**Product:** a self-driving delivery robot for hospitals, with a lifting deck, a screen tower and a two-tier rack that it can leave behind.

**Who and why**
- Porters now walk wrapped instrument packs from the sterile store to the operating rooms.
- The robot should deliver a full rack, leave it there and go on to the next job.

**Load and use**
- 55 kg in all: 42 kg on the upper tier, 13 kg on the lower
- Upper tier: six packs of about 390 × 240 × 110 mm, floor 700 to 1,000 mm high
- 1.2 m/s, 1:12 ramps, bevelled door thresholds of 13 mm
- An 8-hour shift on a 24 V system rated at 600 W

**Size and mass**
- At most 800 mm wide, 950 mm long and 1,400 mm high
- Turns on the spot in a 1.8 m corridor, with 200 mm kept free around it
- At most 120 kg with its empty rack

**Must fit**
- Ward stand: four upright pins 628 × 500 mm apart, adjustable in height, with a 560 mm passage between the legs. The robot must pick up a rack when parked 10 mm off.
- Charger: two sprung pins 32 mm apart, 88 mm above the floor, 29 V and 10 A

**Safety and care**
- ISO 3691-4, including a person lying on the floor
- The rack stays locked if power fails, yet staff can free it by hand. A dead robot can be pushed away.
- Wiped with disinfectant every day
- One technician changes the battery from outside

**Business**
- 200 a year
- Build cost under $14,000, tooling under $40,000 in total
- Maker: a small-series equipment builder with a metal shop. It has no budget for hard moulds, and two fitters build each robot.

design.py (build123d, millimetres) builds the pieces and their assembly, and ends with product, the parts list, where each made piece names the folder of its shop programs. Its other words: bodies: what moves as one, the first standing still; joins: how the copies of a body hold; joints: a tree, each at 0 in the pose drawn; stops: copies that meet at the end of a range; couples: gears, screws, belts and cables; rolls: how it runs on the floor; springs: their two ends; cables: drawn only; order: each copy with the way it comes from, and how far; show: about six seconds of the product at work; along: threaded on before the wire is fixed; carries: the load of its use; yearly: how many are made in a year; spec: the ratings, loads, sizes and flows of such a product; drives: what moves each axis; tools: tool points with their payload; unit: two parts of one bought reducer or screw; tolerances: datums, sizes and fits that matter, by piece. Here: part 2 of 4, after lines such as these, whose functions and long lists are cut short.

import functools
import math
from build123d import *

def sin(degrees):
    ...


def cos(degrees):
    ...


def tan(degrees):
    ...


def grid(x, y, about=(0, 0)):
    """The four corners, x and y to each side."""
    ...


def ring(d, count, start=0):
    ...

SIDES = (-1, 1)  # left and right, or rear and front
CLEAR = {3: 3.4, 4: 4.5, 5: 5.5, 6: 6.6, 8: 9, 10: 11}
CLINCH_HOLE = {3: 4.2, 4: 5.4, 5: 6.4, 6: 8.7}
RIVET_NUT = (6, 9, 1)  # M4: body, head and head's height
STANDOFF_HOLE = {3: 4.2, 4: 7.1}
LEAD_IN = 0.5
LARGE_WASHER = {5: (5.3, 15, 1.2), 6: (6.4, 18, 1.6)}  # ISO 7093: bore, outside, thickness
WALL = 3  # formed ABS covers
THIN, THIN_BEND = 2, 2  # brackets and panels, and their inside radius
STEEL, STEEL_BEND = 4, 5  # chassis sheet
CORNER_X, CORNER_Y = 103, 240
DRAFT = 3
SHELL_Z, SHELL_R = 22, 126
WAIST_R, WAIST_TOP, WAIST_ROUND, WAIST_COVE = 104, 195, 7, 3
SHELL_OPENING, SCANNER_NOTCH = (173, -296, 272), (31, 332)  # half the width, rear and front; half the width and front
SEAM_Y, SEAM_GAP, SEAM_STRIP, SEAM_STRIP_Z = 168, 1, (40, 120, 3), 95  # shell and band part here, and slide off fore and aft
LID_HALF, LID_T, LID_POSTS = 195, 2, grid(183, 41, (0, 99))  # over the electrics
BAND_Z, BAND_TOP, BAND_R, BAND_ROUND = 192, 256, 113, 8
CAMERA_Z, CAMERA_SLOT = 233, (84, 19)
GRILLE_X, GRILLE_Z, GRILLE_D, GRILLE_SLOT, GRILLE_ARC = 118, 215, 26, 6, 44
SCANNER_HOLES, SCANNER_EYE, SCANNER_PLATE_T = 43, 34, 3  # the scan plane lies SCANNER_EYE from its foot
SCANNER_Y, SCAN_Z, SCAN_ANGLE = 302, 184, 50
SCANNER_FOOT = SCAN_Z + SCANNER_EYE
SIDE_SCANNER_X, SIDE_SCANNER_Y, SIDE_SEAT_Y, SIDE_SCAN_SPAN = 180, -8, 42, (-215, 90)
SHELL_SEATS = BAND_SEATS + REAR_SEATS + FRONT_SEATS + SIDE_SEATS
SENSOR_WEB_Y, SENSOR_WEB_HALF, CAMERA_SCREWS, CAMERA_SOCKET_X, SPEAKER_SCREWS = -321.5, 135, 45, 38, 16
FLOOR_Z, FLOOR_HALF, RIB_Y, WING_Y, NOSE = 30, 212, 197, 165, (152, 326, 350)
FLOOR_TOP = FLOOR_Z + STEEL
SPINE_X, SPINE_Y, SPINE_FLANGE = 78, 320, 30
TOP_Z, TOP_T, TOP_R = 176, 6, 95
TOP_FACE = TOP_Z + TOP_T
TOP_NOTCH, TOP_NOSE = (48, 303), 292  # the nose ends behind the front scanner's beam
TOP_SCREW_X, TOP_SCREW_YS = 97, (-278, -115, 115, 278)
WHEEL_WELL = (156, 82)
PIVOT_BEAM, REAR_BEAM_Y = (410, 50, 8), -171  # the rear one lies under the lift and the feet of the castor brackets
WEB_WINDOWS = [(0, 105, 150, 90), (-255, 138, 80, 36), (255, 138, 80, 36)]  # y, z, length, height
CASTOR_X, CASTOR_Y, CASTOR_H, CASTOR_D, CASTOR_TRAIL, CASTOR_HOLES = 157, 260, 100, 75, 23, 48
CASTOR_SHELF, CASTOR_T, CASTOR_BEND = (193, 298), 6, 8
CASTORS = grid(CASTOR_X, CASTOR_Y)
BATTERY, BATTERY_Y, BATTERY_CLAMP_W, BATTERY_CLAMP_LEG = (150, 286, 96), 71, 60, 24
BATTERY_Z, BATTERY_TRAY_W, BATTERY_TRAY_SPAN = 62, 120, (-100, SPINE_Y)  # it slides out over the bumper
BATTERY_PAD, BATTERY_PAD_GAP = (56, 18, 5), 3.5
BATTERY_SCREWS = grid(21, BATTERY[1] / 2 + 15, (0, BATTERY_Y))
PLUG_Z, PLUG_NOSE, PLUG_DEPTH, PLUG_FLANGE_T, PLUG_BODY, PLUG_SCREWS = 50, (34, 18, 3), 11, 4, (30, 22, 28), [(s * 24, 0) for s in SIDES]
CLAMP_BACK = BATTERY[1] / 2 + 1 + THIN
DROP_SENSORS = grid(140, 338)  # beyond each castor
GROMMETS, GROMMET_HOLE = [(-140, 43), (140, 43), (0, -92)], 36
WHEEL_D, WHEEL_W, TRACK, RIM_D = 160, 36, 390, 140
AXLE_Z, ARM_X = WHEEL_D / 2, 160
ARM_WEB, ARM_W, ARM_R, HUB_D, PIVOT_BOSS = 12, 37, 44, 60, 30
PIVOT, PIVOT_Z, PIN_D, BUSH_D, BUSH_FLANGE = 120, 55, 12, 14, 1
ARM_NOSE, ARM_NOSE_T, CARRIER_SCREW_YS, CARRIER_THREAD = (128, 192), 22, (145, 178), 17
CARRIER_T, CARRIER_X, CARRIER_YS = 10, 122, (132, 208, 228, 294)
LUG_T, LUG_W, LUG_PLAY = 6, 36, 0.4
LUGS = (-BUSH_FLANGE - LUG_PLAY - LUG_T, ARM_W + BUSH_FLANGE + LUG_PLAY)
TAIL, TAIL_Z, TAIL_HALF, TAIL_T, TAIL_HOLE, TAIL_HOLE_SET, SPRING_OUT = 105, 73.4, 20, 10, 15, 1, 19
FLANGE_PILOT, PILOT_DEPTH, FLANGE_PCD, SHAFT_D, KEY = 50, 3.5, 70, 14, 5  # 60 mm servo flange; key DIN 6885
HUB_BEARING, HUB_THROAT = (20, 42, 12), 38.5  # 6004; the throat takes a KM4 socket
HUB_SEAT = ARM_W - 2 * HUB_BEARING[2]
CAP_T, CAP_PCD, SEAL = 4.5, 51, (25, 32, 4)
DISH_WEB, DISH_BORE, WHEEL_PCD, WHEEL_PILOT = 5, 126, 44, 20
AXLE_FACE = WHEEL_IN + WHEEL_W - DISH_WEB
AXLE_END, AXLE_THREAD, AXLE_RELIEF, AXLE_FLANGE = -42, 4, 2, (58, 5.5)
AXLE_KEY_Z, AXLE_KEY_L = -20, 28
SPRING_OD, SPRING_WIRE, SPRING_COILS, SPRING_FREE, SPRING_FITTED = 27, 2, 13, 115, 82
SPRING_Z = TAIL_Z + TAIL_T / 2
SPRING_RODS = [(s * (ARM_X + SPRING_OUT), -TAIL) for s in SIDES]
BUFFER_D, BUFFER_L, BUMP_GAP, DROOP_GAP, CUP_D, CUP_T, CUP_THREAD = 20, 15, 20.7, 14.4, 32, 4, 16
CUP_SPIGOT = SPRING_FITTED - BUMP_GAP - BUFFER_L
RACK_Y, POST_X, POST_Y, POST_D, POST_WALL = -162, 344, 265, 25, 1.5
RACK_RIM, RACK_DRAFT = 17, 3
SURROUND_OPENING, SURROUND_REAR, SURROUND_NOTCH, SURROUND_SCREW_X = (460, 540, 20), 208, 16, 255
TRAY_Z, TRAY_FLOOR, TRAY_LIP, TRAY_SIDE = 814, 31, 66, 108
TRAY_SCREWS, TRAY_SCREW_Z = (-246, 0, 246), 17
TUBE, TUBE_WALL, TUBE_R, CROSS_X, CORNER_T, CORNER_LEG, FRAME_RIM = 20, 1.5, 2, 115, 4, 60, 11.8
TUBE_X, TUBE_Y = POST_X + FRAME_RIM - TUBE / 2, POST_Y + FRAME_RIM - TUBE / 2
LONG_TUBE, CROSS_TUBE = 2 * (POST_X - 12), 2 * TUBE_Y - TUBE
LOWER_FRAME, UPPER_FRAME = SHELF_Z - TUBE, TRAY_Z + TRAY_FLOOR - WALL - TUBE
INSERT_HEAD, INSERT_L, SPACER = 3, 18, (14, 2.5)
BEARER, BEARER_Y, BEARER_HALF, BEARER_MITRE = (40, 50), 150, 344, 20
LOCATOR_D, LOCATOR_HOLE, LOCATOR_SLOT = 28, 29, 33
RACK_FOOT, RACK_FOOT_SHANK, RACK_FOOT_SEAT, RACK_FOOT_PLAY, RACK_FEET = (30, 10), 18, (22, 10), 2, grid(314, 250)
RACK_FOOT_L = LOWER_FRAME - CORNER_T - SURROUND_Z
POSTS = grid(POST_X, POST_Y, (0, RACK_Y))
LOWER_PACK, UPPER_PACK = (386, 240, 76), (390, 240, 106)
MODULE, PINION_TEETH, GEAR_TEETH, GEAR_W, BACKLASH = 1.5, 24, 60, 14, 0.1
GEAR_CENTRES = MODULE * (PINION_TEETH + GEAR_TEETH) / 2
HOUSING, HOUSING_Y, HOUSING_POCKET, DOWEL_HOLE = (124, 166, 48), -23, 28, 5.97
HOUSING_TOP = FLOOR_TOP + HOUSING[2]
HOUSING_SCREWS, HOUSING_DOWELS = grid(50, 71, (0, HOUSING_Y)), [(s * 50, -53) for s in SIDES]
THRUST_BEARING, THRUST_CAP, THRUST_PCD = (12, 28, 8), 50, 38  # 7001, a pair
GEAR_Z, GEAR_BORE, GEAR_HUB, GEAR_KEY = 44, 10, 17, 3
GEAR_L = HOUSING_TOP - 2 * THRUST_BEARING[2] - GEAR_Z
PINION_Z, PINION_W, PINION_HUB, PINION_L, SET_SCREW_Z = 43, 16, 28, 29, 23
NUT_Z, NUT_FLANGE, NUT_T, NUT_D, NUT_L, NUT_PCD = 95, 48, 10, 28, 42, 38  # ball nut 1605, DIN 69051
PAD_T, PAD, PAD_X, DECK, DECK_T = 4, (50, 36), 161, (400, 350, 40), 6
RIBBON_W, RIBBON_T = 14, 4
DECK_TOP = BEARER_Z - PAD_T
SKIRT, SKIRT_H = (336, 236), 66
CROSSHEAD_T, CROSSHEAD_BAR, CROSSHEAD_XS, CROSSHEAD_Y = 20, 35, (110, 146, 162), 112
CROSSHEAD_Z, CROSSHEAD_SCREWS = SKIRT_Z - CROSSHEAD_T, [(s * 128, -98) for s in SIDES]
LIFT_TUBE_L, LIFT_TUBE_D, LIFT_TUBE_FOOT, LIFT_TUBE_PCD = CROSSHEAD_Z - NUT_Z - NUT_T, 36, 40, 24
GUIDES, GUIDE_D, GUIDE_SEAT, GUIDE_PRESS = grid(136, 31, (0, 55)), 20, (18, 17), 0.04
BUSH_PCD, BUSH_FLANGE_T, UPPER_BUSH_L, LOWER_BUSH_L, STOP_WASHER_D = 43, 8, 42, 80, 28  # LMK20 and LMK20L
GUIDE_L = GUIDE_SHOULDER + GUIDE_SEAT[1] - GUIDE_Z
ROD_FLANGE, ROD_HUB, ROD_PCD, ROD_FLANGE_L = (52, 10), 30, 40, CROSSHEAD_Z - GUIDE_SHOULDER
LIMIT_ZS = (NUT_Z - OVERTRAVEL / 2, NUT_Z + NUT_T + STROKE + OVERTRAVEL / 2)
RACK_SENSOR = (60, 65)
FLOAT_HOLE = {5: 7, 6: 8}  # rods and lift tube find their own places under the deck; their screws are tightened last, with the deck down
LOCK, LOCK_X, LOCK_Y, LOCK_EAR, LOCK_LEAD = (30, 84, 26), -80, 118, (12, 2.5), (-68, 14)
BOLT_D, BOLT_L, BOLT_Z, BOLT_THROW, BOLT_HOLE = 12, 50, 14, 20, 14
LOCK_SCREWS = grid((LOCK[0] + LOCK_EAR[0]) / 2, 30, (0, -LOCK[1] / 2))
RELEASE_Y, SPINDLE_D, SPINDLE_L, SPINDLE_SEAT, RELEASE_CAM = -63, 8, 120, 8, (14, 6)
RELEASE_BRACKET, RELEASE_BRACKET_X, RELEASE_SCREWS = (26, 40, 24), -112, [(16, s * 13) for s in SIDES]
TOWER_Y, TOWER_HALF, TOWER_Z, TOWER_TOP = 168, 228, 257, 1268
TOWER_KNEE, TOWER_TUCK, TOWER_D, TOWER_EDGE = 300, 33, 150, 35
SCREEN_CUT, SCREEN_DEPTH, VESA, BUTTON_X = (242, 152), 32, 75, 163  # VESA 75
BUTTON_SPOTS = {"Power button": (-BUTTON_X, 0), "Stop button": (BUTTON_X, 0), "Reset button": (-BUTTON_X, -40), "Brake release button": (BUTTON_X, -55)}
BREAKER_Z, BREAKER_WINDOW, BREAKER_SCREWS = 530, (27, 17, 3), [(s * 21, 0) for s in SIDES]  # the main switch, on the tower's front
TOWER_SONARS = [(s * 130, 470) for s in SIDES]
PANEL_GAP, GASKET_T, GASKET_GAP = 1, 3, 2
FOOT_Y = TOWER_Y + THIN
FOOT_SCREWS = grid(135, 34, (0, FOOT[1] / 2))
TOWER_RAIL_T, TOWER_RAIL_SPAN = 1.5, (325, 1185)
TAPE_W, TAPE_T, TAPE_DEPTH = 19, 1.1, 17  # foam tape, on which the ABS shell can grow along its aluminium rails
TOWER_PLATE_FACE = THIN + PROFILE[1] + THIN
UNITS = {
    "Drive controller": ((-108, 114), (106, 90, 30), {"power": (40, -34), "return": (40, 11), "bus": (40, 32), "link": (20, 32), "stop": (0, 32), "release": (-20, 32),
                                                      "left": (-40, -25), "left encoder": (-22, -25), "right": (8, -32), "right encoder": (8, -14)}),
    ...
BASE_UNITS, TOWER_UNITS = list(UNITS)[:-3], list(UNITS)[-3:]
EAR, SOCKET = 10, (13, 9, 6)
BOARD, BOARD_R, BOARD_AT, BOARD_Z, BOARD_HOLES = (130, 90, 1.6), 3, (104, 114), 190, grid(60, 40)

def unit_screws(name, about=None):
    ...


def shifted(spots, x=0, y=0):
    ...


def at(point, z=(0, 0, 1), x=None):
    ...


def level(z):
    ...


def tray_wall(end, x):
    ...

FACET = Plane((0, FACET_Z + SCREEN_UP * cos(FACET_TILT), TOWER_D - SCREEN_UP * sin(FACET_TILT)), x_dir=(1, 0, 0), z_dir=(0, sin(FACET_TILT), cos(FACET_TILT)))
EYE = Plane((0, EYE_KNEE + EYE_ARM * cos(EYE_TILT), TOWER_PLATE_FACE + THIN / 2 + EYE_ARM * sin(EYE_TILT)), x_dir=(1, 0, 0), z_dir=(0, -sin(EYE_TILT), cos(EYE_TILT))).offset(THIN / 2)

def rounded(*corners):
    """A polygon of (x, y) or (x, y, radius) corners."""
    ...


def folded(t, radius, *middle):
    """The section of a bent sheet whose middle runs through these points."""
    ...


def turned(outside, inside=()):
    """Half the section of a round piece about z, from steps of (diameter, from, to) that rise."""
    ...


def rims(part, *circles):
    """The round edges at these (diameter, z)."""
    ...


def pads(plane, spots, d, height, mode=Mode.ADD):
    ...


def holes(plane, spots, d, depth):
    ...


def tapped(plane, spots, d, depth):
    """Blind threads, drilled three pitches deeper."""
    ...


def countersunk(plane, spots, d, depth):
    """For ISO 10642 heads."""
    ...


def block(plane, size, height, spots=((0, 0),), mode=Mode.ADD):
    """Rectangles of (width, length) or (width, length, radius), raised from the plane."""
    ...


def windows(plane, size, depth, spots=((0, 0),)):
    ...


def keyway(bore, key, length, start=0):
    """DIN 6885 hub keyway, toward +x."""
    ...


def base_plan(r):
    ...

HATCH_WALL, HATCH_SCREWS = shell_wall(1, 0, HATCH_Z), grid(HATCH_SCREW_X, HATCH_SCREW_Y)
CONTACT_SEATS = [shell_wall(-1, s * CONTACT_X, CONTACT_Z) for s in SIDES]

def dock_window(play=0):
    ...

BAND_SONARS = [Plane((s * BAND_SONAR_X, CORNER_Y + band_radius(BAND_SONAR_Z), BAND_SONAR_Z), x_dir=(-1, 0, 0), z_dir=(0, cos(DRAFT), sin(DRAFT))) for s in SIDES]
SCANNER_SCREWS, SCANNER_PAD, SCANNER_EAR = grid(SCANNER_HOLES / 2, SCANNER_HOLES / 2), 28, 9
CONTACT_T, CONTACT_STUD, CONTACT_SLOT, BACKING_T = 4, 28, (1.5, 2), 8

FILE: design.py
def box_tube(size, length):
    """Along x, about its own axis."""
    block(Plane.YZ.offset(-length / 2), (*size, TUBE_R), length)
    block(Plane.YZ.offset(-length / 2), (size[0] - 2 * TUBE_WALL, size[1] - 2 * TUBE_WALL, TUBE_R - TUBE_WALL), length, mode=Mode.SUBTRACT)


def tube_wall(x):
    """Where a tray screw enters the long tube."""
    seat = Plane(Pos(0, -TUBE_Y, TRAY_Z - UPPER_FRAME - TUBE / 2) * tray_wall(1, x).location)
    return seat.offset((TUBE / 2 - seat.origin.Y) / cos(RACK_DRAFT))


def make_long_tube():
    with BuildPart() as tube:
        box_tube((TUBE, TUBE), LONG_TUBE)
        for x in TRAY_SCREWS:
            holes(tube_wall(x).offset(1), [(0, 0)], RIVET_NUT[0], TUBE_WALL + 2)
    return tube.part


def make_cross_tube():
    with BuildPart() as tube:
        box_tube((TUBE, TUBE), CROSS_TUBE)
    return tube.part


def make_corner_plate():
    r = FRAME_RIM
    with BuildPart() as plate:
        extrude(rounded((-r, -r, r), (CORNER_LEG, -r, 2), (CORNER_LEG, r, 2), (r, CORNER_LEG, 2), (-r, CORNER_LEG, 2)), amount=CORNER_T)
        holes(level(CORNER_T), [(0, 0)], CLEAR[8], CORNER_T)
    return plate.part


def make_post_spacer():
    with BuildPart() as spacer:
        revolve(turned([(SPACER[0], 0, TUBE)], [(SPACER[0] - 2 * SPACER[1], 0, TUBE)]))
    return spacer.part


def bolt_wall(end):
    """Where the lock's bolt enters the rear (-1) or front (1) bearer."""
    return Plane((end * LOCK_X, -end * BEARER[0] / 2, BOLT_Z - PAD_T - BEARER[1] / 2), z_dir=(0, -end, 0))


def bearer(end):
    under, lean = Plane((0, 0, -BEARER[1] / 2), z_dir=(0, 0, -1)), BEARER[1] * tan(BEARER_MITRE)
    with BuildPart() as tube:
        box_tube(BEARER, 2 * BEARER_HALF + 4 * lean)
        side = rounded(*[(s * (BEARER_HALF + k * lean), k * BEARER[1]) for s, k in ((-1, -1), (1, -1), (1, 1), (-1, 1))])
        extrude(Plane.XZ * side, amount=BEARER[0], both=True, mode=Mode.INTERSECT)
        holes(under, [(s * SURROUND_SCREW_X, 0) for s in SIDES], RIVET_NUT[0], TUBE_WALL)
        holes(bolt_wall(end), [(0, 0)], BOLT_HOLE, TUBE_WALL)
        if end < 0:
            windows(Plane(under.origin, x_dir=(0, 1, 0), z_dir=under.z_dir), (LOCATOR_SLOT, LOCATOR_HOLE, LOCATOR_HOLE / 2), TUBE_WALL)
        else:
            holes(under, [(0, 0)], LOCATOR_HOLE, TUBE_WALL)
    return tube.part


def make_front_bearer():
    return bearer(1)


def make_rear_bearer():
    return bearer(-1)


def make_rack_foot():
    (d, high), (mouth, bore), shank = RACK_FOOT, RACK_FOOT_SEAT, RACK_FOOT_SHANK / 2
    with BuildPart() as foot:
        revolve(Plane.XZ * rounded((mouth / 2, 0), (d / 2, 0), (d / 2, high), (shank, high), (shank, RACK_FOOT_L), (bore / 2, RACK_FOOT_L), (bore / 2, (mouth - bore) / 2)))
        chamfer(rims(foot, (d, 0)), LEAD_IN)
    return foot.part


def make_lower_pack():
    with BuildPart() as pack:
        block(level(0), (*LOWER_PACK[:2], 22), LOWER_PACK[2])
        fillet(pack.edges().filter_by(Plane.XY), 14)
    return pack.part


def make_upper_pack():
    w, l, h = UPPER_PACK
    with BuildPart() as pack:
        side = rounded((-w / 2 + 14, 0, 26), (w / 2 - 26, 0, 40), (w / 2 + 2, 0.6 * h, 36), (w / 2 - 40, h, 60), (-w / 2 + 50, h - 4, 50), (-w / 2 - 4, 0.6 * h, 30))
        extrude(Plane.XZ * side, amount=l / 2, both=True)
        fillet(pack.edges().filter_by(Plane.XZ), 24)
    return pack.part


# Chassis


def make_floor_plate():
    x, (well_x, well_y), (tip, root, end) = SPINE_X + STEEL + 2, WHEEL_WELL, NOSE
    quarter = lambda wing: [(well_x, well_y, 8), (FLOOR_HALF, well_y, 4), (FLOOR_HALF, wing, 10), (x, wing, 16), (x, root, 6), (tip, root, 11), (tip, end, 11)]
    half = [(a, -b, r) for a, b, r in quarter(RIB_Y)[::-1]] + quarter(WING_Y)
    top = level(STEEL)
    with BuildPart() as plate:
        extrude(rounded(*half, *[(-a, b, r) for a, b, r in half[::-1]]), amount=STEEL)
        holes(top, shifted(HOUSING_SCREWS, y=RACK_Y), CLEAR[6], STEEL)
        holes(top, shifted(HOUSING_DOWELS, y=RACK_Y), DOWEL_HOLE, STEEL)
        holes(top, SPRING_RODS, 10, STEEL)
        holes(top, DROP_SENSORS, 12, STEEL)
        holes(top, GUIDE_SPOTS, 16, STEEL)  # room for the stop screws' heads
    return plate.part


def make_pivot_beam():  # under the floor, one carries the pivot lugs' load to the webs, and one that of the lift and the rear castors
    with BuildPart() as beam:
        block(level(-PIVOT_BEAM[2] / 2), PIVOT_BEAM[:2], PIVOT_BEAM[2])
    return beam.part


def make_spine_web():
    x, high = SPINE_X + STEEL / 2, TOP_Z - FLOOR_TOP
    with BuildPart() as web:
        extrude(Plane.XZ * folded(STEEL, STEEL_BEND, (x, 0), (x, high - STEEL / 2), (SPINE_X + SPINE_FLANGE, high - STEEL / 2)), amount=SPINE_Y, both=True)
        side = Plane.YZ.offset(SPINE_X + STEEL)
        for y, z, length, height in WEB_WINDOWS:
            windows(side, (length, height, 12), STEEL, [(y, z - FLOOR_TOP)])
        holes(side, [(s * RACK_Y, z - FLOOR_TOP) for s in SIDES for z in LIMIT_ZS], 12, STEEL)
        holes(level(high), [(TOP_SCREW_X, y) for y in TOP_SCREW_YS], CLINCH_HOLE[6], STEEL)
    return web.part


def make_castor_bracket():
    y, z = RIB_Y - CASTOR_T / 2, CASTOR_H + CASTOR_T / 2 - FLOOR_TOP
    with BuildPart() as bracket:
        extrude(Plane.YZ.offset(SPINE_X + STEEL) * folded(CASTOR_T, CASTOR_BEND, (y, 0), (y, z), (CASTOR_SHELF[1], z)), amount=CASTOR_SHELF[0] - SPINE_X - STEEL, dir=(1, 0, 0))
        fillet(bracket.edges().filter_by(Axis.Z).group_by(Axis.Y)[-1].sort_by(Axis.X)[-1], 8)
        holes(level(z + CASTOR_T / 2), grid(CASTOR_HOLES / 2, CASTOR_HOLES / 2, CASTORS[3]), 6, CASTOR_T)
    return bracket.part


def make_mirrored_castor_bracket():
    with BuildPart() as bracket:
        mirror(make_castor_bracket(), Plane.YZ)
    return bracket.part


def make_pivot_lug():
    foot, w = FLOOR_TOP - PIVOT_Z, LUG_W / 2
    with BuildPart() as lug:
        extrude(rounded((-w, foot), (w, foot), (w, w, w - 2), (-w, w, w - 2)), amount=LUG_T)
        holes(level(LUG_T), [(0, 0)], PIN_D, LUG_T)
        chamfer(rims(lug, (PIN_D, 0), (PIN_D, LUG_T)), LEAD_IN)
    return lug.part


GUIDE_SPOTS = shifted(GUIDES, y=RACK_Y)
BUSH_SCREWS = [spot for x, y in GUIDE_SPOTS for spot in shifted(ring(BUSH_PCD, 4, 45), x, y)]
TOP_SCREWS = [(s * TOP_SCREW_X, y) for s in SIDES for y in TOP_SCREW_YS]
UNIT_SCREWS = [spot for name in BASE_UNITS for spot in unit_screws(name)]


def make_top_plate():
    top = level(TOP_T)
    with BuildPart() as plate:
        extrude(base_plan(TOP_R), amount=TOP_T)
        split(bisect_by=Plane.XZ.offset(-TOP_NOSE), keep=Keep.TOP)
        windows(top, (2 * TOP_NOTCH[0], 100, 8), TOP_T, [(0, -TOP_NOTCH[1] - 50)])
        windows(top, (2 * SCANNER_NOTCH[0], 100, 8), TOP_T, [(0, SHELL_OPENING[2] + 50)])
        windows(top, (2 * SPINE_X - 30, 2 * GEAR_CENTRES + 20, 30), TOP_T, [(0, RACK_Y - GEAR_CENTRES / 2 - 5)])
        holes(top, GUIDE_SPOTS, GUIDE_D + 2, TOP_T)
        holes(top, GROMMETS, GROMMET_HOLE, TOP_T)
        holes(top, SPRING_RODS, CLEAR[10], TOP_T)
        countersunk(top, TOP_SCREWS, 6, TOP_T)
        holes(top, BUSH_SCREWS, CLEAR[5], TOP_T)
        holes(top, UNIT_SCREWS, 4, TOP_T)
        holes(top, shifted(FOOT_SCREWS, y=FOOT_Y), 6, TOP_T)
        holes(top, SHELL_SEATS + LID_POSTS, STANDOFF_HOLE[4], TOP_T)
        holes(top, shifted(BOARD_HOLES, *BOARD_AT), STANDOFF_HOLE[3], TOP_T)
    return plate.part


def make_battery_tray():
    x, high, (rear, front) = (BATTERY_TRAY_W - THIN) / 2, BATTERY_Z - FLOOR_TOP, BATTERY_TRAY_SPAN
    with BuildPart() as tray:
        extrude(Plane.XZ.offset(-rear) * folded(THIN, THIN_BEND, (-x, 0), (-x, high - THIN / 2), (x, high - THIN / 2), (x, 0)), amount=front - rear, dir=(0, 1, 0))
        holes(level(high), BATTERY_SCREWS, CLINCH_HOLE[4], THIN)
    return tray.part


CLAMP_WALL = Plane((0, CLAMP_BACK, PLUG_Z), x_dir=(-1, 0, 0), z_dir=(0, 1, 0))


def make_battery_clamp():  # the rear one carries the plug in its window; the front one is lifted out by it
    y, z = CLAMP_BACK - THIN / 2, BATTERY[2] + BATTERY_PAD_GAP + THIN / 2
    with BuildPart() as clamp:
        extrude(Plane.YZ * folded(THIN, THIN_BEND, (y + BATTERY_CLAMP_LEG, THIN / 2), (y, THIN / 2), (y, z), (y - BATTERY_CLAMP_LEG, z)), amount=BATTERY_CLAMP_W / 2, both=True)
        holes(level(THIN), shifted(BATTERY_SCREWS[2:], y=-BATTERY_Y), CLEAR[4], THIN)
        windows(CLAMP_WALL, [size + 1 for size in PLUG_NOSE], THIN)
        holes(CLAMP_WALL, PLUG_SCREWS, 3, THIN)
    return clamp.part


def make_battery_pad():
    with BuildPart() as pad:
        block(level(0), (*BATTERY_PAD[:2], 2), BATTERY_PAD[2])
    return pad.part


def make_controller_board():
    with BuildPart() as board:
        block(level(0), (*BOARD[:2], BOARD_R), BOARD[2])
        holes(level(BOARD[2]), BOARD_HOLES, 3.2, BOARD[2])
    return board.part


# Drive module


def tangent(point, r, turn):
    """Where a line from the point touches the circle about the origin, going round anticlockwise (1) or clockwise (-1)."""
    angle = math.degrees(math.atan2(point[1], point[0]) + turn * math.acos(r / math.hypot(*point[:2])))
    return (r * cos(angle), r * sin(angle))


def arm_pivot(up=1):
    return (PIVOT, up * (PIVOT_Z - AXLE_Z))


def arm_top(z, up=1):
    """A level face of the arm that lies at this height above the floor; its y runs from the arm's inner face."""
    return Plane((0, up * (z - AXLE_Z), 0), x_dir=(-up, 0, 0), z_dir=(0, up, 0))


def on_arm_top(spots, up=1):
    return [(-up * forward, out) for forward, out in spots]


CARRIER_SCREWS, TAIL_EYE = [(y, ARM_W / 2) for y in CARRIER_SCREW_YS], [(-TAIL - TAIL_HOLE_SET, SPRING_OUT)]

def make_swing_arm():
    root, face, (x, y), boss = TAIL - TAIL_HALF + 1, level(ARM_W), arm_pivot(), PIVOT_BOSS / 2
    tail, pad = TAIL_Z - AXLE_Z, CASTOR_H - AXLE_Z
    nose = rounded((x - boss, y - boss, 14), (x + boss, y - boss, 20), (ARM_NOSE[1], pad - ARM_NOSE_T, 4), (ARM_NOSE[1], pad, 2), (ARM_NOSE[0], pad, 4), (x - boss, y + 10, 14))
    chin, brow, heels = (x, y - boss), (ARM_NOSE[0] - 4, pad, 12), [(8 - root, tail + s * TAIL_T / 2, 12) for s in SIDES]
    with BuildPart() as arm:
        with BuildSketch():
            add(rounded(chin, (CARRIER_SCREW_YS[0], pad), brow, tangent(brow, ARM_R, 1), tangent(heels[1], ARM_R, -1), heels[1],
                        (-TAIL - TAIL_HALF, heels[1][1], 2), (-TAIL - TAIL_HALF, heels[0][1], 2), heels[0], tangent(heels[0], ARM_R, 1), tangent(chin, ARM_R, -1)))
            Circle(ARM_R)
        extrude(amount=ARM_WEB)
        pads(level(0), [(0, 0)], HUB_D, ARM_W)
        extrude(nose, amount=ARM_W)
        block(level(0), (TAIL + TAIL_HALF - root, TAIL_T, 2), ARM_W, [(-(TAIL + TAIL_HALF + root) / 2, tail)])
        holes(face, [(0, 0)], HUB_BEARING[1], ARM_W - HUB_SEAT)
        holes(face, [(0, 0)], HUB_THROAT, ARM_W)
        holes(level(PILOT_DEPTH), [(0, 0)], FLANGE_PILOT, PILOT_DEPTH)
        holes(face, [(x, y)], BUSH_D, ARM_W)
        chamfer(rims(arm, (HUB_BEARING[1], ARM_W), (BUSH_D, ARM_W), (BUSH_D, 0), (FLANGE_PILOT, 0)), LEAD_IN)
        holes(level(ARM_WEB), ring(FLANGE_PCD, 4, 45), CLEAR[5], ARM_WEB)
        tapped(face, ring(CAP_PCD, 4), 3, 8)
        holes(arm_top(SPRING_Z), on_arm_top(TAIL_EYE), TAIL_HOLE, TAIL_T)
        tapped(arm_top(CASTOR_H), on_arm_top(CARRIER_SCREWS), 8, CARRIER_THREAD)
    return arm.part


def make_mirrored_swing_arm():
    with BuildPart() as arm:
        mirror(make_swing_arm(), Plane.XZ)
    return arm.part


CARRIER_HOLES = [(ARM_X + out, y) for y, out in CARRIER_SCREWS]


def make_castor_carrier():  # turned over for the left side
    (rear, neck, shoulder, front), outer = CARRIER_YS, ARM_X + ARM_W
    with BuildPart() as carrier:
        extrude(rounded((ARM_X, rear, 3), (outer, rear, 3), (outer, front, 8), (CARRIER_X, front, 8), (CARRIER_X, shoulder, 8), (ARM_X, neck, 12)), amount=CARRIER_T)
        holes(level(CARRIER_T), CARRIER_HOLES, CLEAR[8], CARRIER_T)
        holes(level(CARRIER_T), grid(CASTOR_HOLES / 2, CASTOR_HOLES / 2, CASTORS[3]), 6, CARRIER_T)
    return carrier.part


KEYSEAT = 3


def make_axle():
    seat, flange, stub = HUB_BEARING[0], AXLE_FACE - AXLE_FLANGE[1], SHAFT_D - 0.02
    steps = [(stub, AXLE_END, AXLE_THREAD), (seat, AXLE_THREAD, HUB_SEAT - AXLE_RELIEF), (seat - 1.6, HUB_SEAT - AXLE_RELIEF, HUB_SEAT), (seat, HUB_SEAT, ARM_W),
             (SEAL[0], ARM_W, flange), (AXLE_FLANGE[0], flange, AXLE_FACE), (WHEEL_PILOT - 0.04, AXLE_FACE, AXLE_FACE + 4)]
    with BuildPart() as axle:
        revolve(turned(steps))
        chamfer(rims(axle, (stub, AXLE_END), (seat, AXLE_THREAD), (SEAL[0], ARM_W), (AXLE_FLANGE[0], flange), (WHEEL_PILOT - 0.04, AXLE_FACE + 4)), 0.8)
        holes(level(AXLE_FACE), ring(WHEEL_PCD, 6, 30), 5, AXLE_FLANGE[1])
        windows(Plane((SHAFT_D / 2, 0, AXLE_KEY_Z), x_dir=(0, 0, 1), z_dir=(1, 0, 0)), (AXLE_KEY_L, KEY, KEY / 2), KEYSEAT)
    return axle.part


def make_hub_cap():
    with BuildPart() as cap:
        revolve(turned([(HUB_D, 0, CAP_T)], [(SEAL[1], 0, CAP_T)]))
        chamfer(rims(cap, (HUB_D, CAP_T), (SEAL[1], CAP_T)), LEAD_IN)
        countersunk(level(CAP_T), ring(CAP_PCD, 4), 3, CAP_T)
    return cap.part


def make_wheel_dish():
    web = WHEEL_W - DISH_WEB
    with BuildPart() as dish:
        revolve(turned([(RIM_D, 0, WHEEL_W)], [(DISH_BORE, 0, web), (WHEEL_PILOT, web, WHEEL_W)]))
        chamfer(rims(dish, (RIM_D, 0), (RIM_D, WHEEL_W), (DISH_BORE, 0), (WHEEL_PILOT, web)), 0.8)
        holes(level(WHEEL_W), ring(WHEEL_PCD, 6, 30), CLEAR[5], DISH_WEB)
    return dish.part


PIN_L, PIN_GROOVE, PIN_TIP, PIN_HEAD = LUGS[1] + LUG_T - LUGS[0] + 0.6, (10, 1.25), 2, (18, 3)  # groove for DIN 6799 10


def make_pivot_pin():
    d, groove = PIN_D - 0.04, -PIN_L - PIN_GROOVE[1]
    with BuildPart() as pin:
        revolve(turned([(d, groove - PIN_TIP, groove), (PIN_GROOVE[0], groove, -PIN_L), (d, -PIN_L, 0), (PIN_HEAD[0], 0, PIN_HEAD[1])]))
        chamfer(rims(pin, (d, groove - PIN_TIP), PIN_HEAD), LEAD_IN)
    return pin.part


def make_spring():
    with BuildPart() as spring:
        revolve(turned([(SPRING_OD, 0, SPRING_FITTED)], [(SPRING_OD - 2 * SPRING_WIRE, 0, SPRING_FITTED)]))
    return spring.part


def make_spring_cup():  # screwed down its rod, it sets the preload
    with BuildPart() as cup:
        revolve(turned([(BUFFER_D, -CUP_SPIGOT, 0), (CUP_D, 0, CUP_T)], [(CLEAR[10], -CUP_SPIGOT, CUP_T - CUP_THREAD), (10, CUP_T - CUP_THREAD, CUP_T)]))
        chamfer(rims(cup, (BUFFER_D, -CUP_SPIGOT), (CUP_D, CUP_T)), LEAD_IN)
    return cup.part


def make_buffer():
    with BuildPart() as buffer:
        revolve(turned([(BUFFER_D, 0, BUFFER_L)], [(10, 0, BUFFER_L)]))
    return buffer.part


# Lift

HOUSING_ROOM = (MODULE * (GEAR_TEETH + 2) + 7, FLANGE_PILOT + 4)
HOUSING_THREAD, DOWEL_DEPTH = 14, 10
# The left dowel places the housing in a reamed hole; the right one clocks it in a slot along their line, so their distance is free
DOWEL_D, DOWEL_DRILL, DOWEL_SLOT_L, DOWEL_SLOT_PLAY = 6, 5.8, 8, 0.08
DOWEL_SLOT_W = DOWEL_D + DOWEL_SLOT_PLAY
PLACING_DOWEL, CLOCKING_DOWEL = HOUSING_DOWELS


def make_lift_housing():
    high, motor = HOUSING[2], (0, -GEAR_CENTRES)
    top = level(high)
    with BuildPart() as housing:
        block(level(0), (*HOUSING[:2], 12), high, [(0, HOUSING_Y)])
        holes(level(HOUSING_POCKET), [(0, 0)], HOUSING_ROOM[0], HOUSING_POCKET)
        holes(level(HOUSING_POCKET), [motor], HOUSING_ROOM[1], HOUSING_POCKET)
        holes(top, [motor], FLANGE_PILOT, high)
        holes(top, [(0, 0)], THRUST_BEARING[1], 2 * THRUST_BEARING[2])
        holes(top, [(0, 0)], THRUST_BEARING[1] - 6, high)
        chamfer(rims(housing, (FLANGE_PILOT, high), (THRUST_BEARING[1], high)), LEAD_IN)
        tapped(Plane((0, 0, 0), x_dir=(-1, 0, 0), z_dir=(0, 0, -1)), HOUSING_SCREWS, 6, HOUSING_THREAD)
        holes(level(DOWEL_DEPTH), [PLACING_DOWEL], DOWEL_D, DOWEL_DEPTH)
        holes(level(DOWEL_DEPTH + 1), [PLACING_DOWEL], DOWEL_DRILL, DOWEL_DEPTH)
        windows(level(DOWEL_DEPTH), (DOWEL_SLOT_L, DOWEL_SLOT_W, DOWEL_SLOT_W / 2), DOWEL_DEPTH, [CLOCKING_DOWEL])
        chamfer([e for e in housing.edges().group_by(Axis.Z)[0] if any((e.center() - Vector(spot)).length < DOWEL_SLOT_L for spot in HOUSING_DOWELS)], LEAD_IN)
        tapped(top, shifted(ring(FLANGE_PCD, 4, 45), *motor), 5, 12)
        tapped(top, ring(THRUST_PCD, 4), 4, 10)
    return housing.part


def make_bearing_cap():
    with BuildPart() as cap:
        pads(level(0), [(0, 0)], THRUST_CAP, STEEL)
        holes(level(STEEL), [(0, 0)], THRUST_BEARING[1] - 6, STEEL)
        holes(level(STEEL), ring(THRUST_PCD, 4), CLEAR[4], STEEL)
    return cap.part


def gear_outline(teeth):
    """Involute teeth of 20 degrees, the first on +x."""
    pitch = MODULE * teeth / 2
    base, tip, root = pitch * cos(20), pitch + MODULE, pitch - 1.25 * MODULE
    involute = lambda r: math.tan(a := math.acos(min(base / r, 1))) - a
    half = lambda r: (math.pi * MODULE / 2 - BACKLASH) / 2 / pitch + involute(pitch) - involute(r)
    cove = 0.3 * MODULE
    flank = [(root, half(root + cove) + 0.8 * cove / root)] + [(r, half(r)) for r in (root + cove + (tip - root - cove) * k / 4 for k in range(5))]
    point = lambda r, a: (r * math.cos(a), r * math.sin(a))
    edges = []
    for k in range(teeth):
        a, b = (2 * math.pi * j / teeth for j in (k, k + 1))
        up, down, after = ([point(r, c + s * h) for r, h in flank] for c, s in ((a, -1), (a, 1), (b, -1)))
        edges += [Edge.make_spline([Vector(p) for p in up]), Edge.make_three_point_arc(up[-1], point(tip, a), down[-1]),
                  Edge.make_spline([Vector(p) for p in down[::-1]]), Edge.make_three_point_arc(down[0], point(root, (a + b) / 2), after[0])]
    return Face(Wire(edges))


def gear(teeth, width, hub, length, bore, key):
    with BuildPart() as wheel:
        extrude(gear_outline(teeth), amount=width)
        pads(level(0), [(0, 0)], hub, length)
        holes(level(length), [(0, 0)], bore, length)
        chamfer(rims(wheel, (bore, length), (hub, length)), LEAD_IN)
        keyway(bore, key, length)
    return wheel.part


def make_gear_wheel():
    return gear(GEAR_TEETH, GEAR_W, GEAR_HUB, GEAR_L, GEAR_BORE, GEAR_KEY)


def make_pinion():
    with BuildPart() as pinion:
        add(gear(PINION_TEETH, PINION_W, PINION_HUB, PINION_L, SHAFT_D, KEY))
        pads(Plane((0, 0, SET_SCREW_Z), z_dir=(-1, 0, 0)), [(0, 0)], 5, PINION_HUB, Mode.SUBTRACT)
    return pinion.part


LIFT_TUBE_BORES = ((NUT_D, NUT_L - NUT_T + 2), (18, 98))


def make_lift_tube():
    with BuildPart() as tube:
        revolve(turned([(NUT_FLANGE, 0, LIFT_TUBE_FOOT), (LIFT_TUBE_D, LIFT_TUBE_FOOT, LIFT_TUBE_L)]))
        for d, depth in LIFT_TUBE_BORES:
            holes(level(depth), [(0, 0)], d, depth)
        chamfer(rims(tube, (NUT_D, 0), (NUT_FLANGE, 0), (NUT_FLANGE, LIFT_TUBE_FOOT), (LIFT_TUBE_D, LIFT_TUBE_L)), LEAD_IN)
        tapped(Plane((0, 0, 0), z_dir=(0, 0, -1)), ring(NUT_PCD, 4, 45), 5, 12)
        tapped(level(LIFT_TUBE_L), ring(LIFT_TUBE_PCD, 4, 45), 5, 14)
    return tube.part


GUIDE_THREAD = 14


def make_guide_rod():
    seat, shoulder = GUIDE_SEAT[0] + GUIDE_PRESS, GUIDE_L - GUIDE_SEAT[1]
    with BuildPart() as rod:
        revolve(turned([(GUIDE_D, 0, shoulder), (seat, shoulder, GUIDE_L)]))
        chamfer(rims(rod, (GUIDE_D, 0), (seat, GUIDE_L)), 1)
        tapped(Plane((0, 0, 0), z_dir=(0, 0, -1)), [(0, 0)], 6, GUIDE_THREAD)
    return rod.part


def make_rod_flange():
    (d, t), high = ROD_FLANGE, ROD_FLANGE_L
    with BuildPart() as flange:
        revolve(turned([(ROD_HUB, 0, high - t), (d, high - t, high)], [(GUIDE_SEAT[0], 0, high)]))
        chamfer(rims(flange, (GUIDE_SEAT[0], 0), (ROD_HUB, 0), (d, high - t)), LEAD_IN)
        holes(level(high), ring(ROD_PCD, 4, 45), 6, t)
    return flange.part


def make_stop_washer():
    with BuildPart() as washer:
        revolve(turned([(STOP_WASHER_D, 0, STEEL)], [(CLEAR[6], 0, STEEL)]))
    return washer.part


DECK_TUBE_SCREWS = ring(LIFT_TUBE_PCD, 4, 45)
LOCATORS = [(0, s * BEARER_Y) for s in SIDES]
DECK_ROD_SCREWS = [spot for x, y in GUIDES for spot in shifted(ring(ROD_PCD, 4, 45), x, y)]
DECK_RELEASE_SCREWS = [(s * (LOCK_X + RELEASE_BRACKET_X + x), s * (LOCK_Y + RELEASE_Y + y)) for s in SIDES for x, y in RELEASE_SCREWS]
DECK_LOCK_SCREWS = [(s * (LOCK_X + x), s * (LOCK_Y + y)) for s in SIDES for x, y in LOCK_SCREWS]
LOCK_LEAD_HOLES = [(s * LOCK_X, s * (LOCK_Y + LOCK_LEAD[0])) for s in SIDES]


def make_crosshead():
    (inner, tail, outer), bar, end, top = CROSSHEAD_XS, CROSSHEAD_BAR, CROSSHEAD_Y, level(CROSSHEAD_T)
    half = [(inner, -bar, 12), (inner, -end, 10), (tail, -end, 10), (outer, -bar, 40), (outer, end, 10), (inner, end, 10), (inner, bar, 12)]
    with BuildPart() as crosshead:
        extrude(rounded(*half, *[(-x, y, r) for x, y, r in half[::-1]]), amount=CROSSHEAD_T)
        holes(top, DECK_ROD_SCREWS, FLOAT_HOLE[6], CROSSHEAD_T)
        holes(top, DECK_TUBE_SCREWS, FLOAT_HOLE[5], CROSSHEAD_T)
        holes(top, CROSSHEAD_SCREWS, 6, CROSSHEAD_T)
    return crosshead.part


def make_deck():
    top = level(DECK_T)
    with BuildPart() as deck:
        block(level(0), DECK, DECK_T)
        holes(top, DECK_ROD_SCREWS, FLOAT_HOLE[6], DECK_T)
        holes(top, CROSSHEAD_SCREWS, CLEAR[6], DECK_T)
        holes(top, DECK_RELEASE_SCREWS, 4, DECK_T)
        holes(top, DECK_TUBE_SCREWS, FLOAT_HOLE[5], DECK_T)
        holes(top, DECK_LOCK_SCREWS, 5, DECK_T)
        holes(top, LOCK_LEAD_HOLES, 12, DECK_T)
        countersunk(Plane((0, 0, 0), x_dir=(-1, 0, 0), z_dir=(0, 0, -1)), LOCATORS, 6, DECK_T)
        holes(top, [RACK_SENSOR], 12, DECK_T)
    return deck.part


def make_skirt():  # anodised, so that no paint settles under the deck's screws
    flat, top = [size - 2 * (THIN + THIN_BEND) for size in SKIRT], level(THIN)
    with BuildPart() as skirt:
        block(level(0), flat, THIN)
        for plane, across, along in ((Plane.XZ, SKIRT[0], flat[1]), (Plane.YZ, SKIRT[1], flat[0])):
            a = (across - THIN) / 2
            extrude(plane * folded(THIN, THIN_BEND, (-a, THIN - SKIRT_H), (-a, THIN / 2), (a, THIN / 2), (a, THIN - SKIRT_H)), amount=along / 2 - 1, both=True)
        holes(top, DECK_ROD_SCREWS, FLOAT_HOLE[6], THIN)
        holes(top, CROSSHEAD_SCREWS, CLEAR[6], THIN)
        holes(top, DECK_TUBE_SCREWS, FLOAT_HOLE[5], THIN)
        holes(top, LOCK_LEAD_HOLES, 16, THIN)
        holes(top, [RACK_SENSOR], 24, THIN)
    return skirt.part


LOCATOR_H, LOCATOR_SHANK, LOCATOR_TIP, LOCATOR_THREAD = 32, 9.5, 2, 12


def make_locator():  # its cone finds a rack that stands 13 mm off
    with BuildPart() as locator:
        revolve(Plane.XZ * rounded((0, 0), (LOCATOR_D / 2, 0), (LOCATOR_D / 2, LOCATOR_SHANK), (LOCATOR_TIP / 2, LOCATOR_H), (0, LOCATOR_H)))
        tapped(Plane((0, 0, 0), z_dir=(0, 0, -1)), [(0, 0)], 6, LOCATOR_THREAD)
    return locator.part


def make_release_bracket():  # its fork carries the outer end of a thumb turn's spindle
    (leg, width, high), fork = RELEASE_BRACKET, SPINDLE_D + 0.6
    with BuildPart() as bracket:
        extrude(Plane.XZ * folded(THIN, THIN_BEND, (leg, THIN / 2), (THIN / 2, THIN / 2), (THIN / 2, high)), amount=width / 2, both=True)
        windows(Plane((THIN, 0, high), x_dir=(0, 0, 1), z_dir=(1, 0, 0)), (2 * (high - BOLT_Z) + fork, fork, fork / 2), THIN)
        holes(level(THIN), RELEASE_SCREWS, CLEAR[4], THIN)
    return bracket.part


def make_deck_pad():
    with BuildPart() as pad:
        block(level(0), (*PAD, 6), PAD_T)
    return pad.part


# Bought parts, to their catalogue sizes


def hexagon(plane, across_flats, height, mode=Mode.ADD):
    with BuildSketch(plane) as sketch:
        RegularPolygon(across_flats / 2, 6, major_radius=False)
    extrude(sketch.sketch, amount=height, mode=mode)


@functools.cache
def screw(kind, d, length):
    with BuildPart() as part:
        pads(level(0), [(0, 0)], d, -length)
        if kind == "ISO4762":
            top, key = d, {3: 2.5, 4: 3, 5: 4, 6: 5, 8: 6}[d]
            pads(level(0), [(0, 0)], {3: 5.5, 4: 7, 5: 8.5, 6: 10, 8: 13}[d], top)
        elif kind == "ISO7380":
            top, key, head = 0.55 * d, {3: 2, 4: 2.5, 5: 3, 6: 4, 8: 5}[d], {3: 5.7, 4: 7.6, 5: 9.5, 6: 10.5, 8: 14}[d]
            revolve(Plane.XZ * rounded((0, 0), (head / 2, 0), (head / 2, 0.15 * top), (0.37 * head, 0.8 * top, 0.25 * d), (0.65 * key, top), (0, top)))
        else:
            top, key = 0, {3: 2, 4: 2.5, 5: 3, 6: 4, 8: 5}[d] * (1 if kind == "ISO10642" else 0.8)
            if kind == "ISO10642":
                revolve(Plane.XZ * rounded((0, 0), (1.12 * d, 0), (d / 2, -0.62 * d), (0, -0.62 * d)))
        hexagon(level(top), key, -0.4 * d, Mode.SUBTRACT)
    return part.part


@functools.cache
def nut(d, across_flats, height):
    with BuildPart() as part:
        hexagon(level(0), across_flats, height)
        holes(level(height), [(0, 0)], d, height)
    return part.part


@functools.cache
def sleeve(bore, *steps):
    with BuildPart() as part:
        revolve(turned(steps, [(bore, steps[0][1], steps[-1][2])] if bore else ()))
    return part.part


def large_washer(d):
    bore, outside, t = LARGE_WASHER[d]
    return sleeve(bore, (outside, 0, t))


def inner_ring(bearing, d):
    bore, _, width = bearing
    with BuildPart() as part:
        add(sleeve(bore, (d, 0, width)))
        chamfer(rims(part, (bore, 0), (bore, width)), 0.4)
    return part.part


def clinch_nut(d):
    return sleeve(d, (CLINCH_HOLE[d], -0.9, 0), {4: (7.9, 0, 2), 5: (8.7, 0, 2), 6: (11, 0, 4)}[d])


def make_rivet_nut():
    return sleeve(4, (RIVET_NUT[0], -9 - RIVET_NUT[2], -RIVET_NUT[2]), (RIVET_NUT[1], -RIVET_NUT[2], 0))


LID_POST_L, SCANNER_POST_L = BAND_TOP - WALL - WAIST_TOP, SCANNER_FOOT - WAIST_TOP


def round_spacer(length):
    with BuildPart() as post:
        pads(level(0), [(0, 0)], 13, length)
        pads(level(0), [(0, 0)], 4, -10)
        holes(level(length), [(0, 0)], 4, 10)
    return post.part


def make_ribbon_switch():
    with BuildPart() as ribbon:
        block(level(0), (DECK[0] - 2, DECK[1] - 2, DECK[2] - 1), RIBBON_T)
        windows(level(RIBBON_T), (DECK[0] - 2 - 2 * RIBBON_W, DECK[1] - 2 - 2 * RIBBON_W, DECK[2] - 1 - RIBBON_W), RIBBON_T)
    return ribbon.part


RELEASE = Plane((0, RELEASE_Y, BOLT_Z), x_dir=(0, 0, 1), z_dir=(-1, 0, 0))


def make_rack_lock():
    (w, l, h), (ear, t) = LOCK, LOCK_EAR
    with BuildPart() as case:
        block(level(0), (w + 2 * ear, l + 1, 3), t, [(0, -l / 2)])
        block(level(0), (w, l, 2), h, [(0, -l / 2)])
        pads(level(0), [(0, LOCK_LEAD[0])], 7, -LOCK_LEAD[1])
        holes(Plane((0, 0, BOLT_Z), z_dir=(0, 1, 0)), [(0, 0)], BOLT_D + 0.1, BOLT_L)
        holes(level(t), LOCK_SCREWS, CLEAR[5], t)
        holes(RELEASE.offset(w / 2), [(0, 0)], SPINDLE_D + 0.1, SPINDLE_SEAT)
        holes(RELEASE.offset(w / 2 - SPINDLE_SEAT), [(0, 0)], RELEASE_CAM[0] + 0.1, RELEASE_CAM[1] + 0.1)
    return case.part


def make_thumb_turn():
    (cam, t), neck = RELEASE_CAM, LOCK[0] / 2 - SPINDLE_SEAT - 0.05
    with BuildPart() as turn:
        add(sleeve(0, (cam, neck - t, neck), (SPINDLE_D, neck, SPINDLE_L), (14, SPINDLE_L, SPINDLE_L + 6)))
        block(level(SPINDLE_L + 6), (22, 5, 2.5), 20)
    return turn.part


def make_lock_bolt():
    with BuildPart() as bolt:
        pads(level(BOLT_THROW), [(0, 0)], BOLT_D, -BOLT_L)
        chamfer(rims(bolt, (BOLT_D, BOLT_THROW)), 2)
    return bolt.part


RING_LUG_T, RING_LUG_L, RING_LUG_BARREL = 1, 19, 5.5


def make_ring_lug():
    with BuildPart() as lug:
        pads(level(0), [(0, 0)], 12, RING_LUG_T)
        block(level(0), (RING_LUG_BARREL - 1, 12), RING_LUG_T, [(0, 6)])
        pads(Plane((0, RING_LUG_L, RING_LUG_BARREL / 2 - 0.2), z_dir=(0, 1, 0)), [(0, 0)], RING_LUG_BARREL, -10)
        holes(level(RING_LUG_T), [(0, 0)], 6.4, RING_LUG_T)
    return lug.part


def make_e_clip():
    with BuildPart() as clip:
        add(sleeve(10, (20, 0, 1.2)))
        windows(level(1.2), (10, 8.3), 1.2, [(5, 0)])
    return clip.part


def make_axle_key():
    with BuildPart() as key:
        block(level(0), (AXLE_KEY_L - 0.1, KEY, KEY / 2), KEY)
    return key.part


def make_t_nut():
    with BuildPart() as part:
        block(level(2.2), (13.5, 16), 2.7)
        block(level(0.4), (7.8, 16), 6.4)
        holes(level(6.8), [(0, 0)], 5, 6.4)
    return part.part


def make_tyre():
    with BuildPart() as tyre:
        revolve(turned([(WHEEL_D, 0, WHEEL_W)], [(RIM_D + 0.04, 0, WHEEL_W)]))
        fillet(rims(tyre, (WHEEL_D, 0), (WHEEL_D, WHEEL_W)), 5)
    return tyre.part


MOTOR_AXIS, MOTOR_END, MOTOR_SOCKETS, MOTOR_SOCKET_L, OUTPUT_SLEEVE = -43, 187, (-13, 13), 9, (25, -50, 3)


def make_gearmotor():
    along = lambda x: Plane((x, 0, MOTOR_AXIS), x_dir=(0, 1, 0), z_dir=(1, 0, 0))
    with BuildPart() as motor:
        block(level(-75), (64, 64, 6), 75)
        pads(level(0), [(0, 0)], FLANGE_PILOT - 0.04, 3)
        pads(along(32), [(0, 0)], 58, 42)
        block(along(74), (60, 60, 8), 86)
        block(along(160), (58, 58, 14), MOTOR_END - 160)
        pads(along(MOTOR_END), [(0, out) for out in MOTOR_SOCKETS], 15, MOTOR_SOCKET_L)
        holes(level(3), [(0, 0)], OUTPUT_SLEEVE[0] + 0.1, 3 - OUTPUT_SLEEVE[1])
        holes(level(0), ring(FLANGE_PCD, 4, 45), 5, 12)
    return motor.part


def make_gearmotor_output():
    with BuildPart() as output:
        add(sleeve(SHAFT_D, OUTPUT_SLEEVE))
        keyway(SHAFT_D, KEY, OUTPUT_SLEEVE[2] - OUTPUT_SLEEVE[1], OUTPUT_SLEEVE[1])
    return output.part


def make_castor_plate():
    with BuildPart() as plate:
        block(level(CASTOR_H - 3), (64, 64, 6), 3)
        pads(level(CASTOR_H - 8), [(0, 0)], 44, 5)
        pads(level(CASTOR_H - 16), [(0, 0)], 12, 8)
        pads(level(CASTOR_H - 19), [(0, 0)], 22, 2.95)
        pads(level(CASTOR_H - 17), [(0, 0)], 12, 2)
        holes(level(CASTOR_H), grid(CASTOR_HOLES / 2, CASTOR_HOLES / 2), CLEAR[6], 3)
    return plate.part


def make_castor_fork():
    axle = (-CASTOR_TRAIL, CASTOR_D / 2)
    with BuildPart() as fork:
        pads(level(CASTOR_H - 16), [(0, 0)], 46, 7.95)
        leg = rounded((16, CASTOR_H - 14), (-16, CASTOR_H - 14), (axle[0] - 14, axle[1] - 10, 8), (axle[0] + 8, axle[1] - 10, 8))
        for x in (-16, 13):
            extrude(Plane.YZ.offset(x) * leg, amount=3, dir=(1, 0, 0))
        pads(Plane.YZ.offset(-18), [axle], 8, 36)
        holes(level(CASTOR_H), [(0, 0)], 12.1, 16)
    return fork.part


def make_castor_wheel():
    with BuildPart() as wheel:
        revolve(turned([(20, -12.9, -11), (CASTOR_D, -11, 11), (20, 11, 12.9)], [(8.1, -12.9, 12.9)]))
        fillet(rims(wheel, (CASTOR_D, -11), (CASTOR_D, 11)), 6)
    return wheel.part


LIFT_MOTOR_SOCKETS, LIFT_MOTOR_SOCKET_X = (110, 126), -28


def make_lift_motor():
    with BuildPart() as motor:
        block(level(0), (60, 60, 4), 10)
        pads(level(-3), [(0, 0)], FLANGE_PILOT - 0.04, 3)
        pads(level(10), [(0, 0)], 52, 38)
        pads(level(48), [(0, 0)], 42, 88)
        pads(Plane.YZ.offset(LIFT_MOTOR_SOCKET_X), [(0, z) for z in LIFT_MOTOR_SOCKETS], 11, 10)
        holes(level(10), ring(FLANGE_PCD, 4, 45), CLEAR[5], 10)
        holes(level(20), [(0, 0)], SHAFT_D + 0.1, 23)
    return motor.part


def make_lift_motor_shaft():
    with BuildPart() as shaft:
        pads(level(-35), [(0, 0)], SHAFT_D - 0.02, 54.95)
        block(level(-33), (KEY, KEY - 0.02), 22, [(SHAFT_D / 2 - 0.5, 0)])
    return shaft.part


def make_ball_screw():
    low = GEAR_Z - HOUSING_TOP
    with BuildPart() as shaft:
        revolve(turned([(GEAR_BORE, low - 8, low), (GEAR_BORE - 0.02, low, low + GEAR_L + 0.5), (THRUST_BEARING[0], low + GEAR_L + 0.5, 0), (16, 0, 113)]))
        windows(Plane((GEAR_BORE / 2, 0, low + GEAR_L / 2), x_dir=(0, 0, 1), z_dir=(1, 0, 0)), (16, GEAR_KEY, GEAR_KEY / 2), 1.8)
    return shaft.part


def make_gear_key():
    with BuildPart() as key:
        block(level(0), (15.9, GEAR_KEY, GEAR_KEY / 2), GEAR_KEY)
    return key.part


def make_ball_nut():
    with BuildPart() as part:
        add(sleeve(16.05, (NUT_FLANGE, 0, NUT_T), (NUT_D - 0.04, NUT_T, NUT_L)))
        block(level(0), (NUT_FLANGE, 40), NUT_L, mode=Mode.INTERSECT)
        holes(level(NUT_T), ring(NUT_PCD, 4, 45), CLEAR[5], NUT_T)
    return part.part


def linear_bush(length):
    with BuildPart() as bush:
        block(level(0), (42, 42, 6), BUSH_FLANGE_T)
        pads(level(0), [(0, 0)], 32, length)
        holes(level(length), [(0, 0)], GUIDE_D + 0.04, length)
        holes(level(BUSH_FLANGE_T), ring(BUSH_PCD, 4, 45), CLEAR[5], BUSH_FLANGE_T)
    return bush.part


def make_battery():
    with BuildPart() as battery:
        block(level(0), (*BATTERY[:2], 5), BATTERY[2])
        fillet(battery.edges().group_by(Axis.Z)[-1], 3)
        windows(Plane.XZ.offset(BATTERY[1] / 2), [size + 0.2 for size in PLUG_NOSE], PLUG_DEPTH + 1.5, [(0, PLUG_Z)])  # socket
        block(Plane.XZ.offset(-BATTERY[1] / 2), (70, 24, 8), 20, [(0, 66)], Mode.SUBTRACT)  # grip
    return battery.part


def make_battery_plug():
    with BuildPart() as plug:
        block(level(0), PLUG_NOSE, BATTERY[1] / 2 - CLAMP_BACK - PLUG_DEPTH)
        chamfer(plug.edges().group_by(Axis.Z)[0], 2)
        block(level(0), (BATTERY_CLAMP_W - 2, 24, 3), PLUG_FLANGE_T)
        block(level(0), (*PLUG_BODY[:2], 2), PLUG_BODY[2])
        holes(level(PLUG_FLANGE_T), PLUG_SCREWS, CLEAR[3], PLUG_FLANGE_T)
    return plug.part


BREAKER_H = 46


def make_breaker():
    with BuildPart() as breaker:
        block(level(0), (52, 22, 2), BREAKER_H - 8)
        block(level(BREAKER_H - 8), (10, 12), 8, [(s * 12, 0) for s in SIDES])
        block(level(-WALL - 3), (BREAKER_WINDOW[0] - 2, BREAKER_WINDOW[1] - 2, 2), WALL + 3)
        holes(level(8), BREAKER_SCREWS, 4, 8)
    return breaker.part


def socket_seat(name, key):
    """The face of the unit that a socket stands on."""
    _, (w, l, h), sockets = UNITS[name]
    x, y = sockets[key]
    if abs(x) == w / 2:
        return Plane((x, y, h / 2), x_dir=(0, 1, 0), z_dir=(x, 0, 0))
    return Plane((x, y, h / 2), x_dir=(1, 0, 0), z_dir=(0, y, 0)) if abs(y) == l / 2 else Plane((x, y, h))


def unit(name):
    _, (w, l, h), sockets = UNITS[name]
    with BuildPart() as case:
        block(level(0), (w + 2 * EAR + 1, l, 3), THIN)
        block(level(0), (w, l, 3), h)
        for key in sockets:
            block(socket_seat(name, key), SOCKET[:2], SOCKET[2])
        holes(level(THIN), unit_screws(name, (0, 0)), CLEAR[4], THIN)
    return case.part


def make_depth_camera():
    with BuildPart() as camera:
        block(level(0), (90, 25, 12.5), 25)
        holes(level(5), [(s * CAMERA_SCREWS / 2, 0) for s in SIDES], 3, 5)
        block(level(-4), (8.5, 4, 1), 4, [(s * CAMERA_SOCKET_X, 0) for s in SIDES])
    return camera.part


def make_speaker():
    with BuildPart() as speaker:
        block(level(0), (30, 30, 8), 21)
        holes(level(21), [(0, 0)], 24, 2)
        holes(level(6), [(s * SPEAKER_SCREWS / 2, 0) for s in SIDES], 3, 6)
        pads(level(-4), [(0, 8)], 5, 4)
    return speaker.part


SCANNER_SOCKET = (18, 16)

def make_scanner():
    with BuildPart() as scanner:
        block(level(0), (56, 56, 8), 24)
        pads(level(24), [(0, 0)], 52, 27)
        fillet(rims(scanner, (52, 51)), 4)
        holes(level(7), SCANNER_SCREWS, 3, 7)
        pads(Plane.XZ.offset(27), [(s * SCANNER_SOCKET[0], SCANNER_SOCKET[1]) for s in SIDES], 8, 4)
    return scanner.part


def make_dock_sensor():
    with BuildPart() as sensor:
        extrude(level(-WALL) * dock_window(0.6), amount=2 * WALL + 0.5)
        block(level(-WALL - 16), (62, 26, 3), 16, [(0, 1)])
    return sensor.part


def make_screen():
    with BuildPart() as screen:
        block(level(0), (SCREEN_CUT[0] + 20, SCREEN_CUT[1] + 18, 10), 4)
        windows(level(4), (217, 136), 0.4)
        block(level(-SCREEN_DEPTH), (SCREEN_CUT[0] - 2, SCREEN_CUT[1] - 2, 4), SCREEN_DEPTH)
        holes(level(8 - SCREEN_DEPTH), grid(VESA / 2, VESA / 2), 4, 8)
        block(level(-SCREEN_DEPTH - 5), SOCKET[:2], 5, [(-60, -62)])
    return screen.part


def make_stop_button():
    with BuildPart() as button:
        add(sleeve(0, (20, -40, -16), (22, -16, 0), (30, 0, 9), (20, 9, 16), (40, 16, 28)))
        fillet(rims(button, (40, 28)), 7)
    return button.part


# Where the pieces stand

FLIP = Rot(180, 0, 0)
DRIVES = [at((s * ARM_X, 0, AXLE_Z), (s, 0, 0), (0, 1, 0)) for s in SIDES]
TOWER = at((0, TOWER_Y, 0), (0, 1, 0), (-1, 0, 0))
LIFT, LIFT_MOTOR = Pos(0, RACK_Y, 0), Pos(0, RACK_Y - GEAR_CENTRES, 0)
MESH = Rot(0, 0, 180 / PINION_TEETH)
CORNERS = [Pos(x, y, 0) * Rot(0, 0, turn) for (x, y), turn in zip(POSTS, (0, 90, 270, 180))]
FRAMES = (LOWER_FRAME, UPPER_FRAME)
HATCH_SEAT = HATCH_WALL.location
SONARS = [seat.location for seat in BAND_SONARS] + [TOWER * Pos(x, z, TOWER_D) for x, z in TOWER_SONARS]
SCANNERS = [Pos(0, SCANNER_Y, SCANNER_FOOT) * Rot(0, 180, 0)] + [Pos(s * SIDE_SCANNER_X, SIDE_SCANNER_Y, WAIST_TOP + SCANNER_PLATE_T) * Rot(0, 0, -s * 90) for s in SIDES]
BATTERY_PLUG = Pos(0, BATTERY_Y, BATTERY_Z) * Rot(0, 0, 180) * CLAMP_WALL.location
BUTTONS = {name: TOWER * FACET.location * Pos(x, y, 0) for name, (x, y) in BUTTON_SPOTS.items()}
BREAKER = TOWER * Pos(0, BREAKER_Z, TOWER_D - WALL) * FLIP
PIVOTS = [drive * Pos(*arm_pivot(s)) for s, drive in zip(SIDES, DRIVES)]
LOCKS = [LIFT * Rot(0, 0, turn) * Pos(LOCK_X, LOCK_Y, DECK_TOP) for turn in (180, 0)]
CONTACT_NUT_T = 5.2
STUDS = [seat.offset(-WALL - BACKING_T - LARGE_WASHER[6][2]).location * Rot(0, 180, 0) for seat in CONTACT_SEATS]  # from the washer inward
CAMERAS = [at((0, SENSOR_WEB_Y, CAMERA_Z), (0, -1, 0), (1, 0, 0)), TOWER * EYE.location]
SPEAKERS = [at((s * GRILLE_X, SENSOR_WEB_Y, GRILLE_Z), (0, -1, 0), (1, 0, 0)) for s in SIDES]
TAPE_SEATS = [TOWER * at((s * (TOWER_HALF - WALL / cos(DRAFT) - TAPE_DEPTH * tan(DRAFT)), sum(TOWER_RAIL_SPAN) / 2, TAPE_DEPTH), (-s * cos(DRAFT), 0, -sin(DRAFT)), (0, 1, 0)) for s in SIDES]
SCREEN_SEAT = TOWER * FACET.offset(GASKET_GAP).location
STRIP_SEATS = [Plane((s * (CORNER_X + SHELL_R - (SEAM_STRIP_Z - SHELL_Z) * tan(DRAFT)), SEAM_Y, SEAM_STRIP_Z), x_dir=(0, 1, 0), z_dir=(-s * cos(DRAFT), 0, -sin(DRAFT))).offset(WALL + 0.05) for s in SIDES]
LIMITS = [at((NUT_FLANGE / 2 + 2.5, RACK_Y, z), (1, 0, 0)) for z in LIMIT_ZS]
EYES = [Pos(x, y, FLOOR_Z - 1) for x, y in DROP_SENSORS] + [LIFT * Pos(*RACK_SENSOR, DECK_TOP + 1) * FLIP]
LIMIT_L, EYE_L, SONAR_L, PIGTAIL = 66, 42, 22, 8
PLACES = {name: Pos(*UNITS[name][0], TOP_FACE) if name in BASE_UNITS else TOWER * Pos(*UNITS[name][0], TOWER_PLATE_FACE) for name in UNITS}
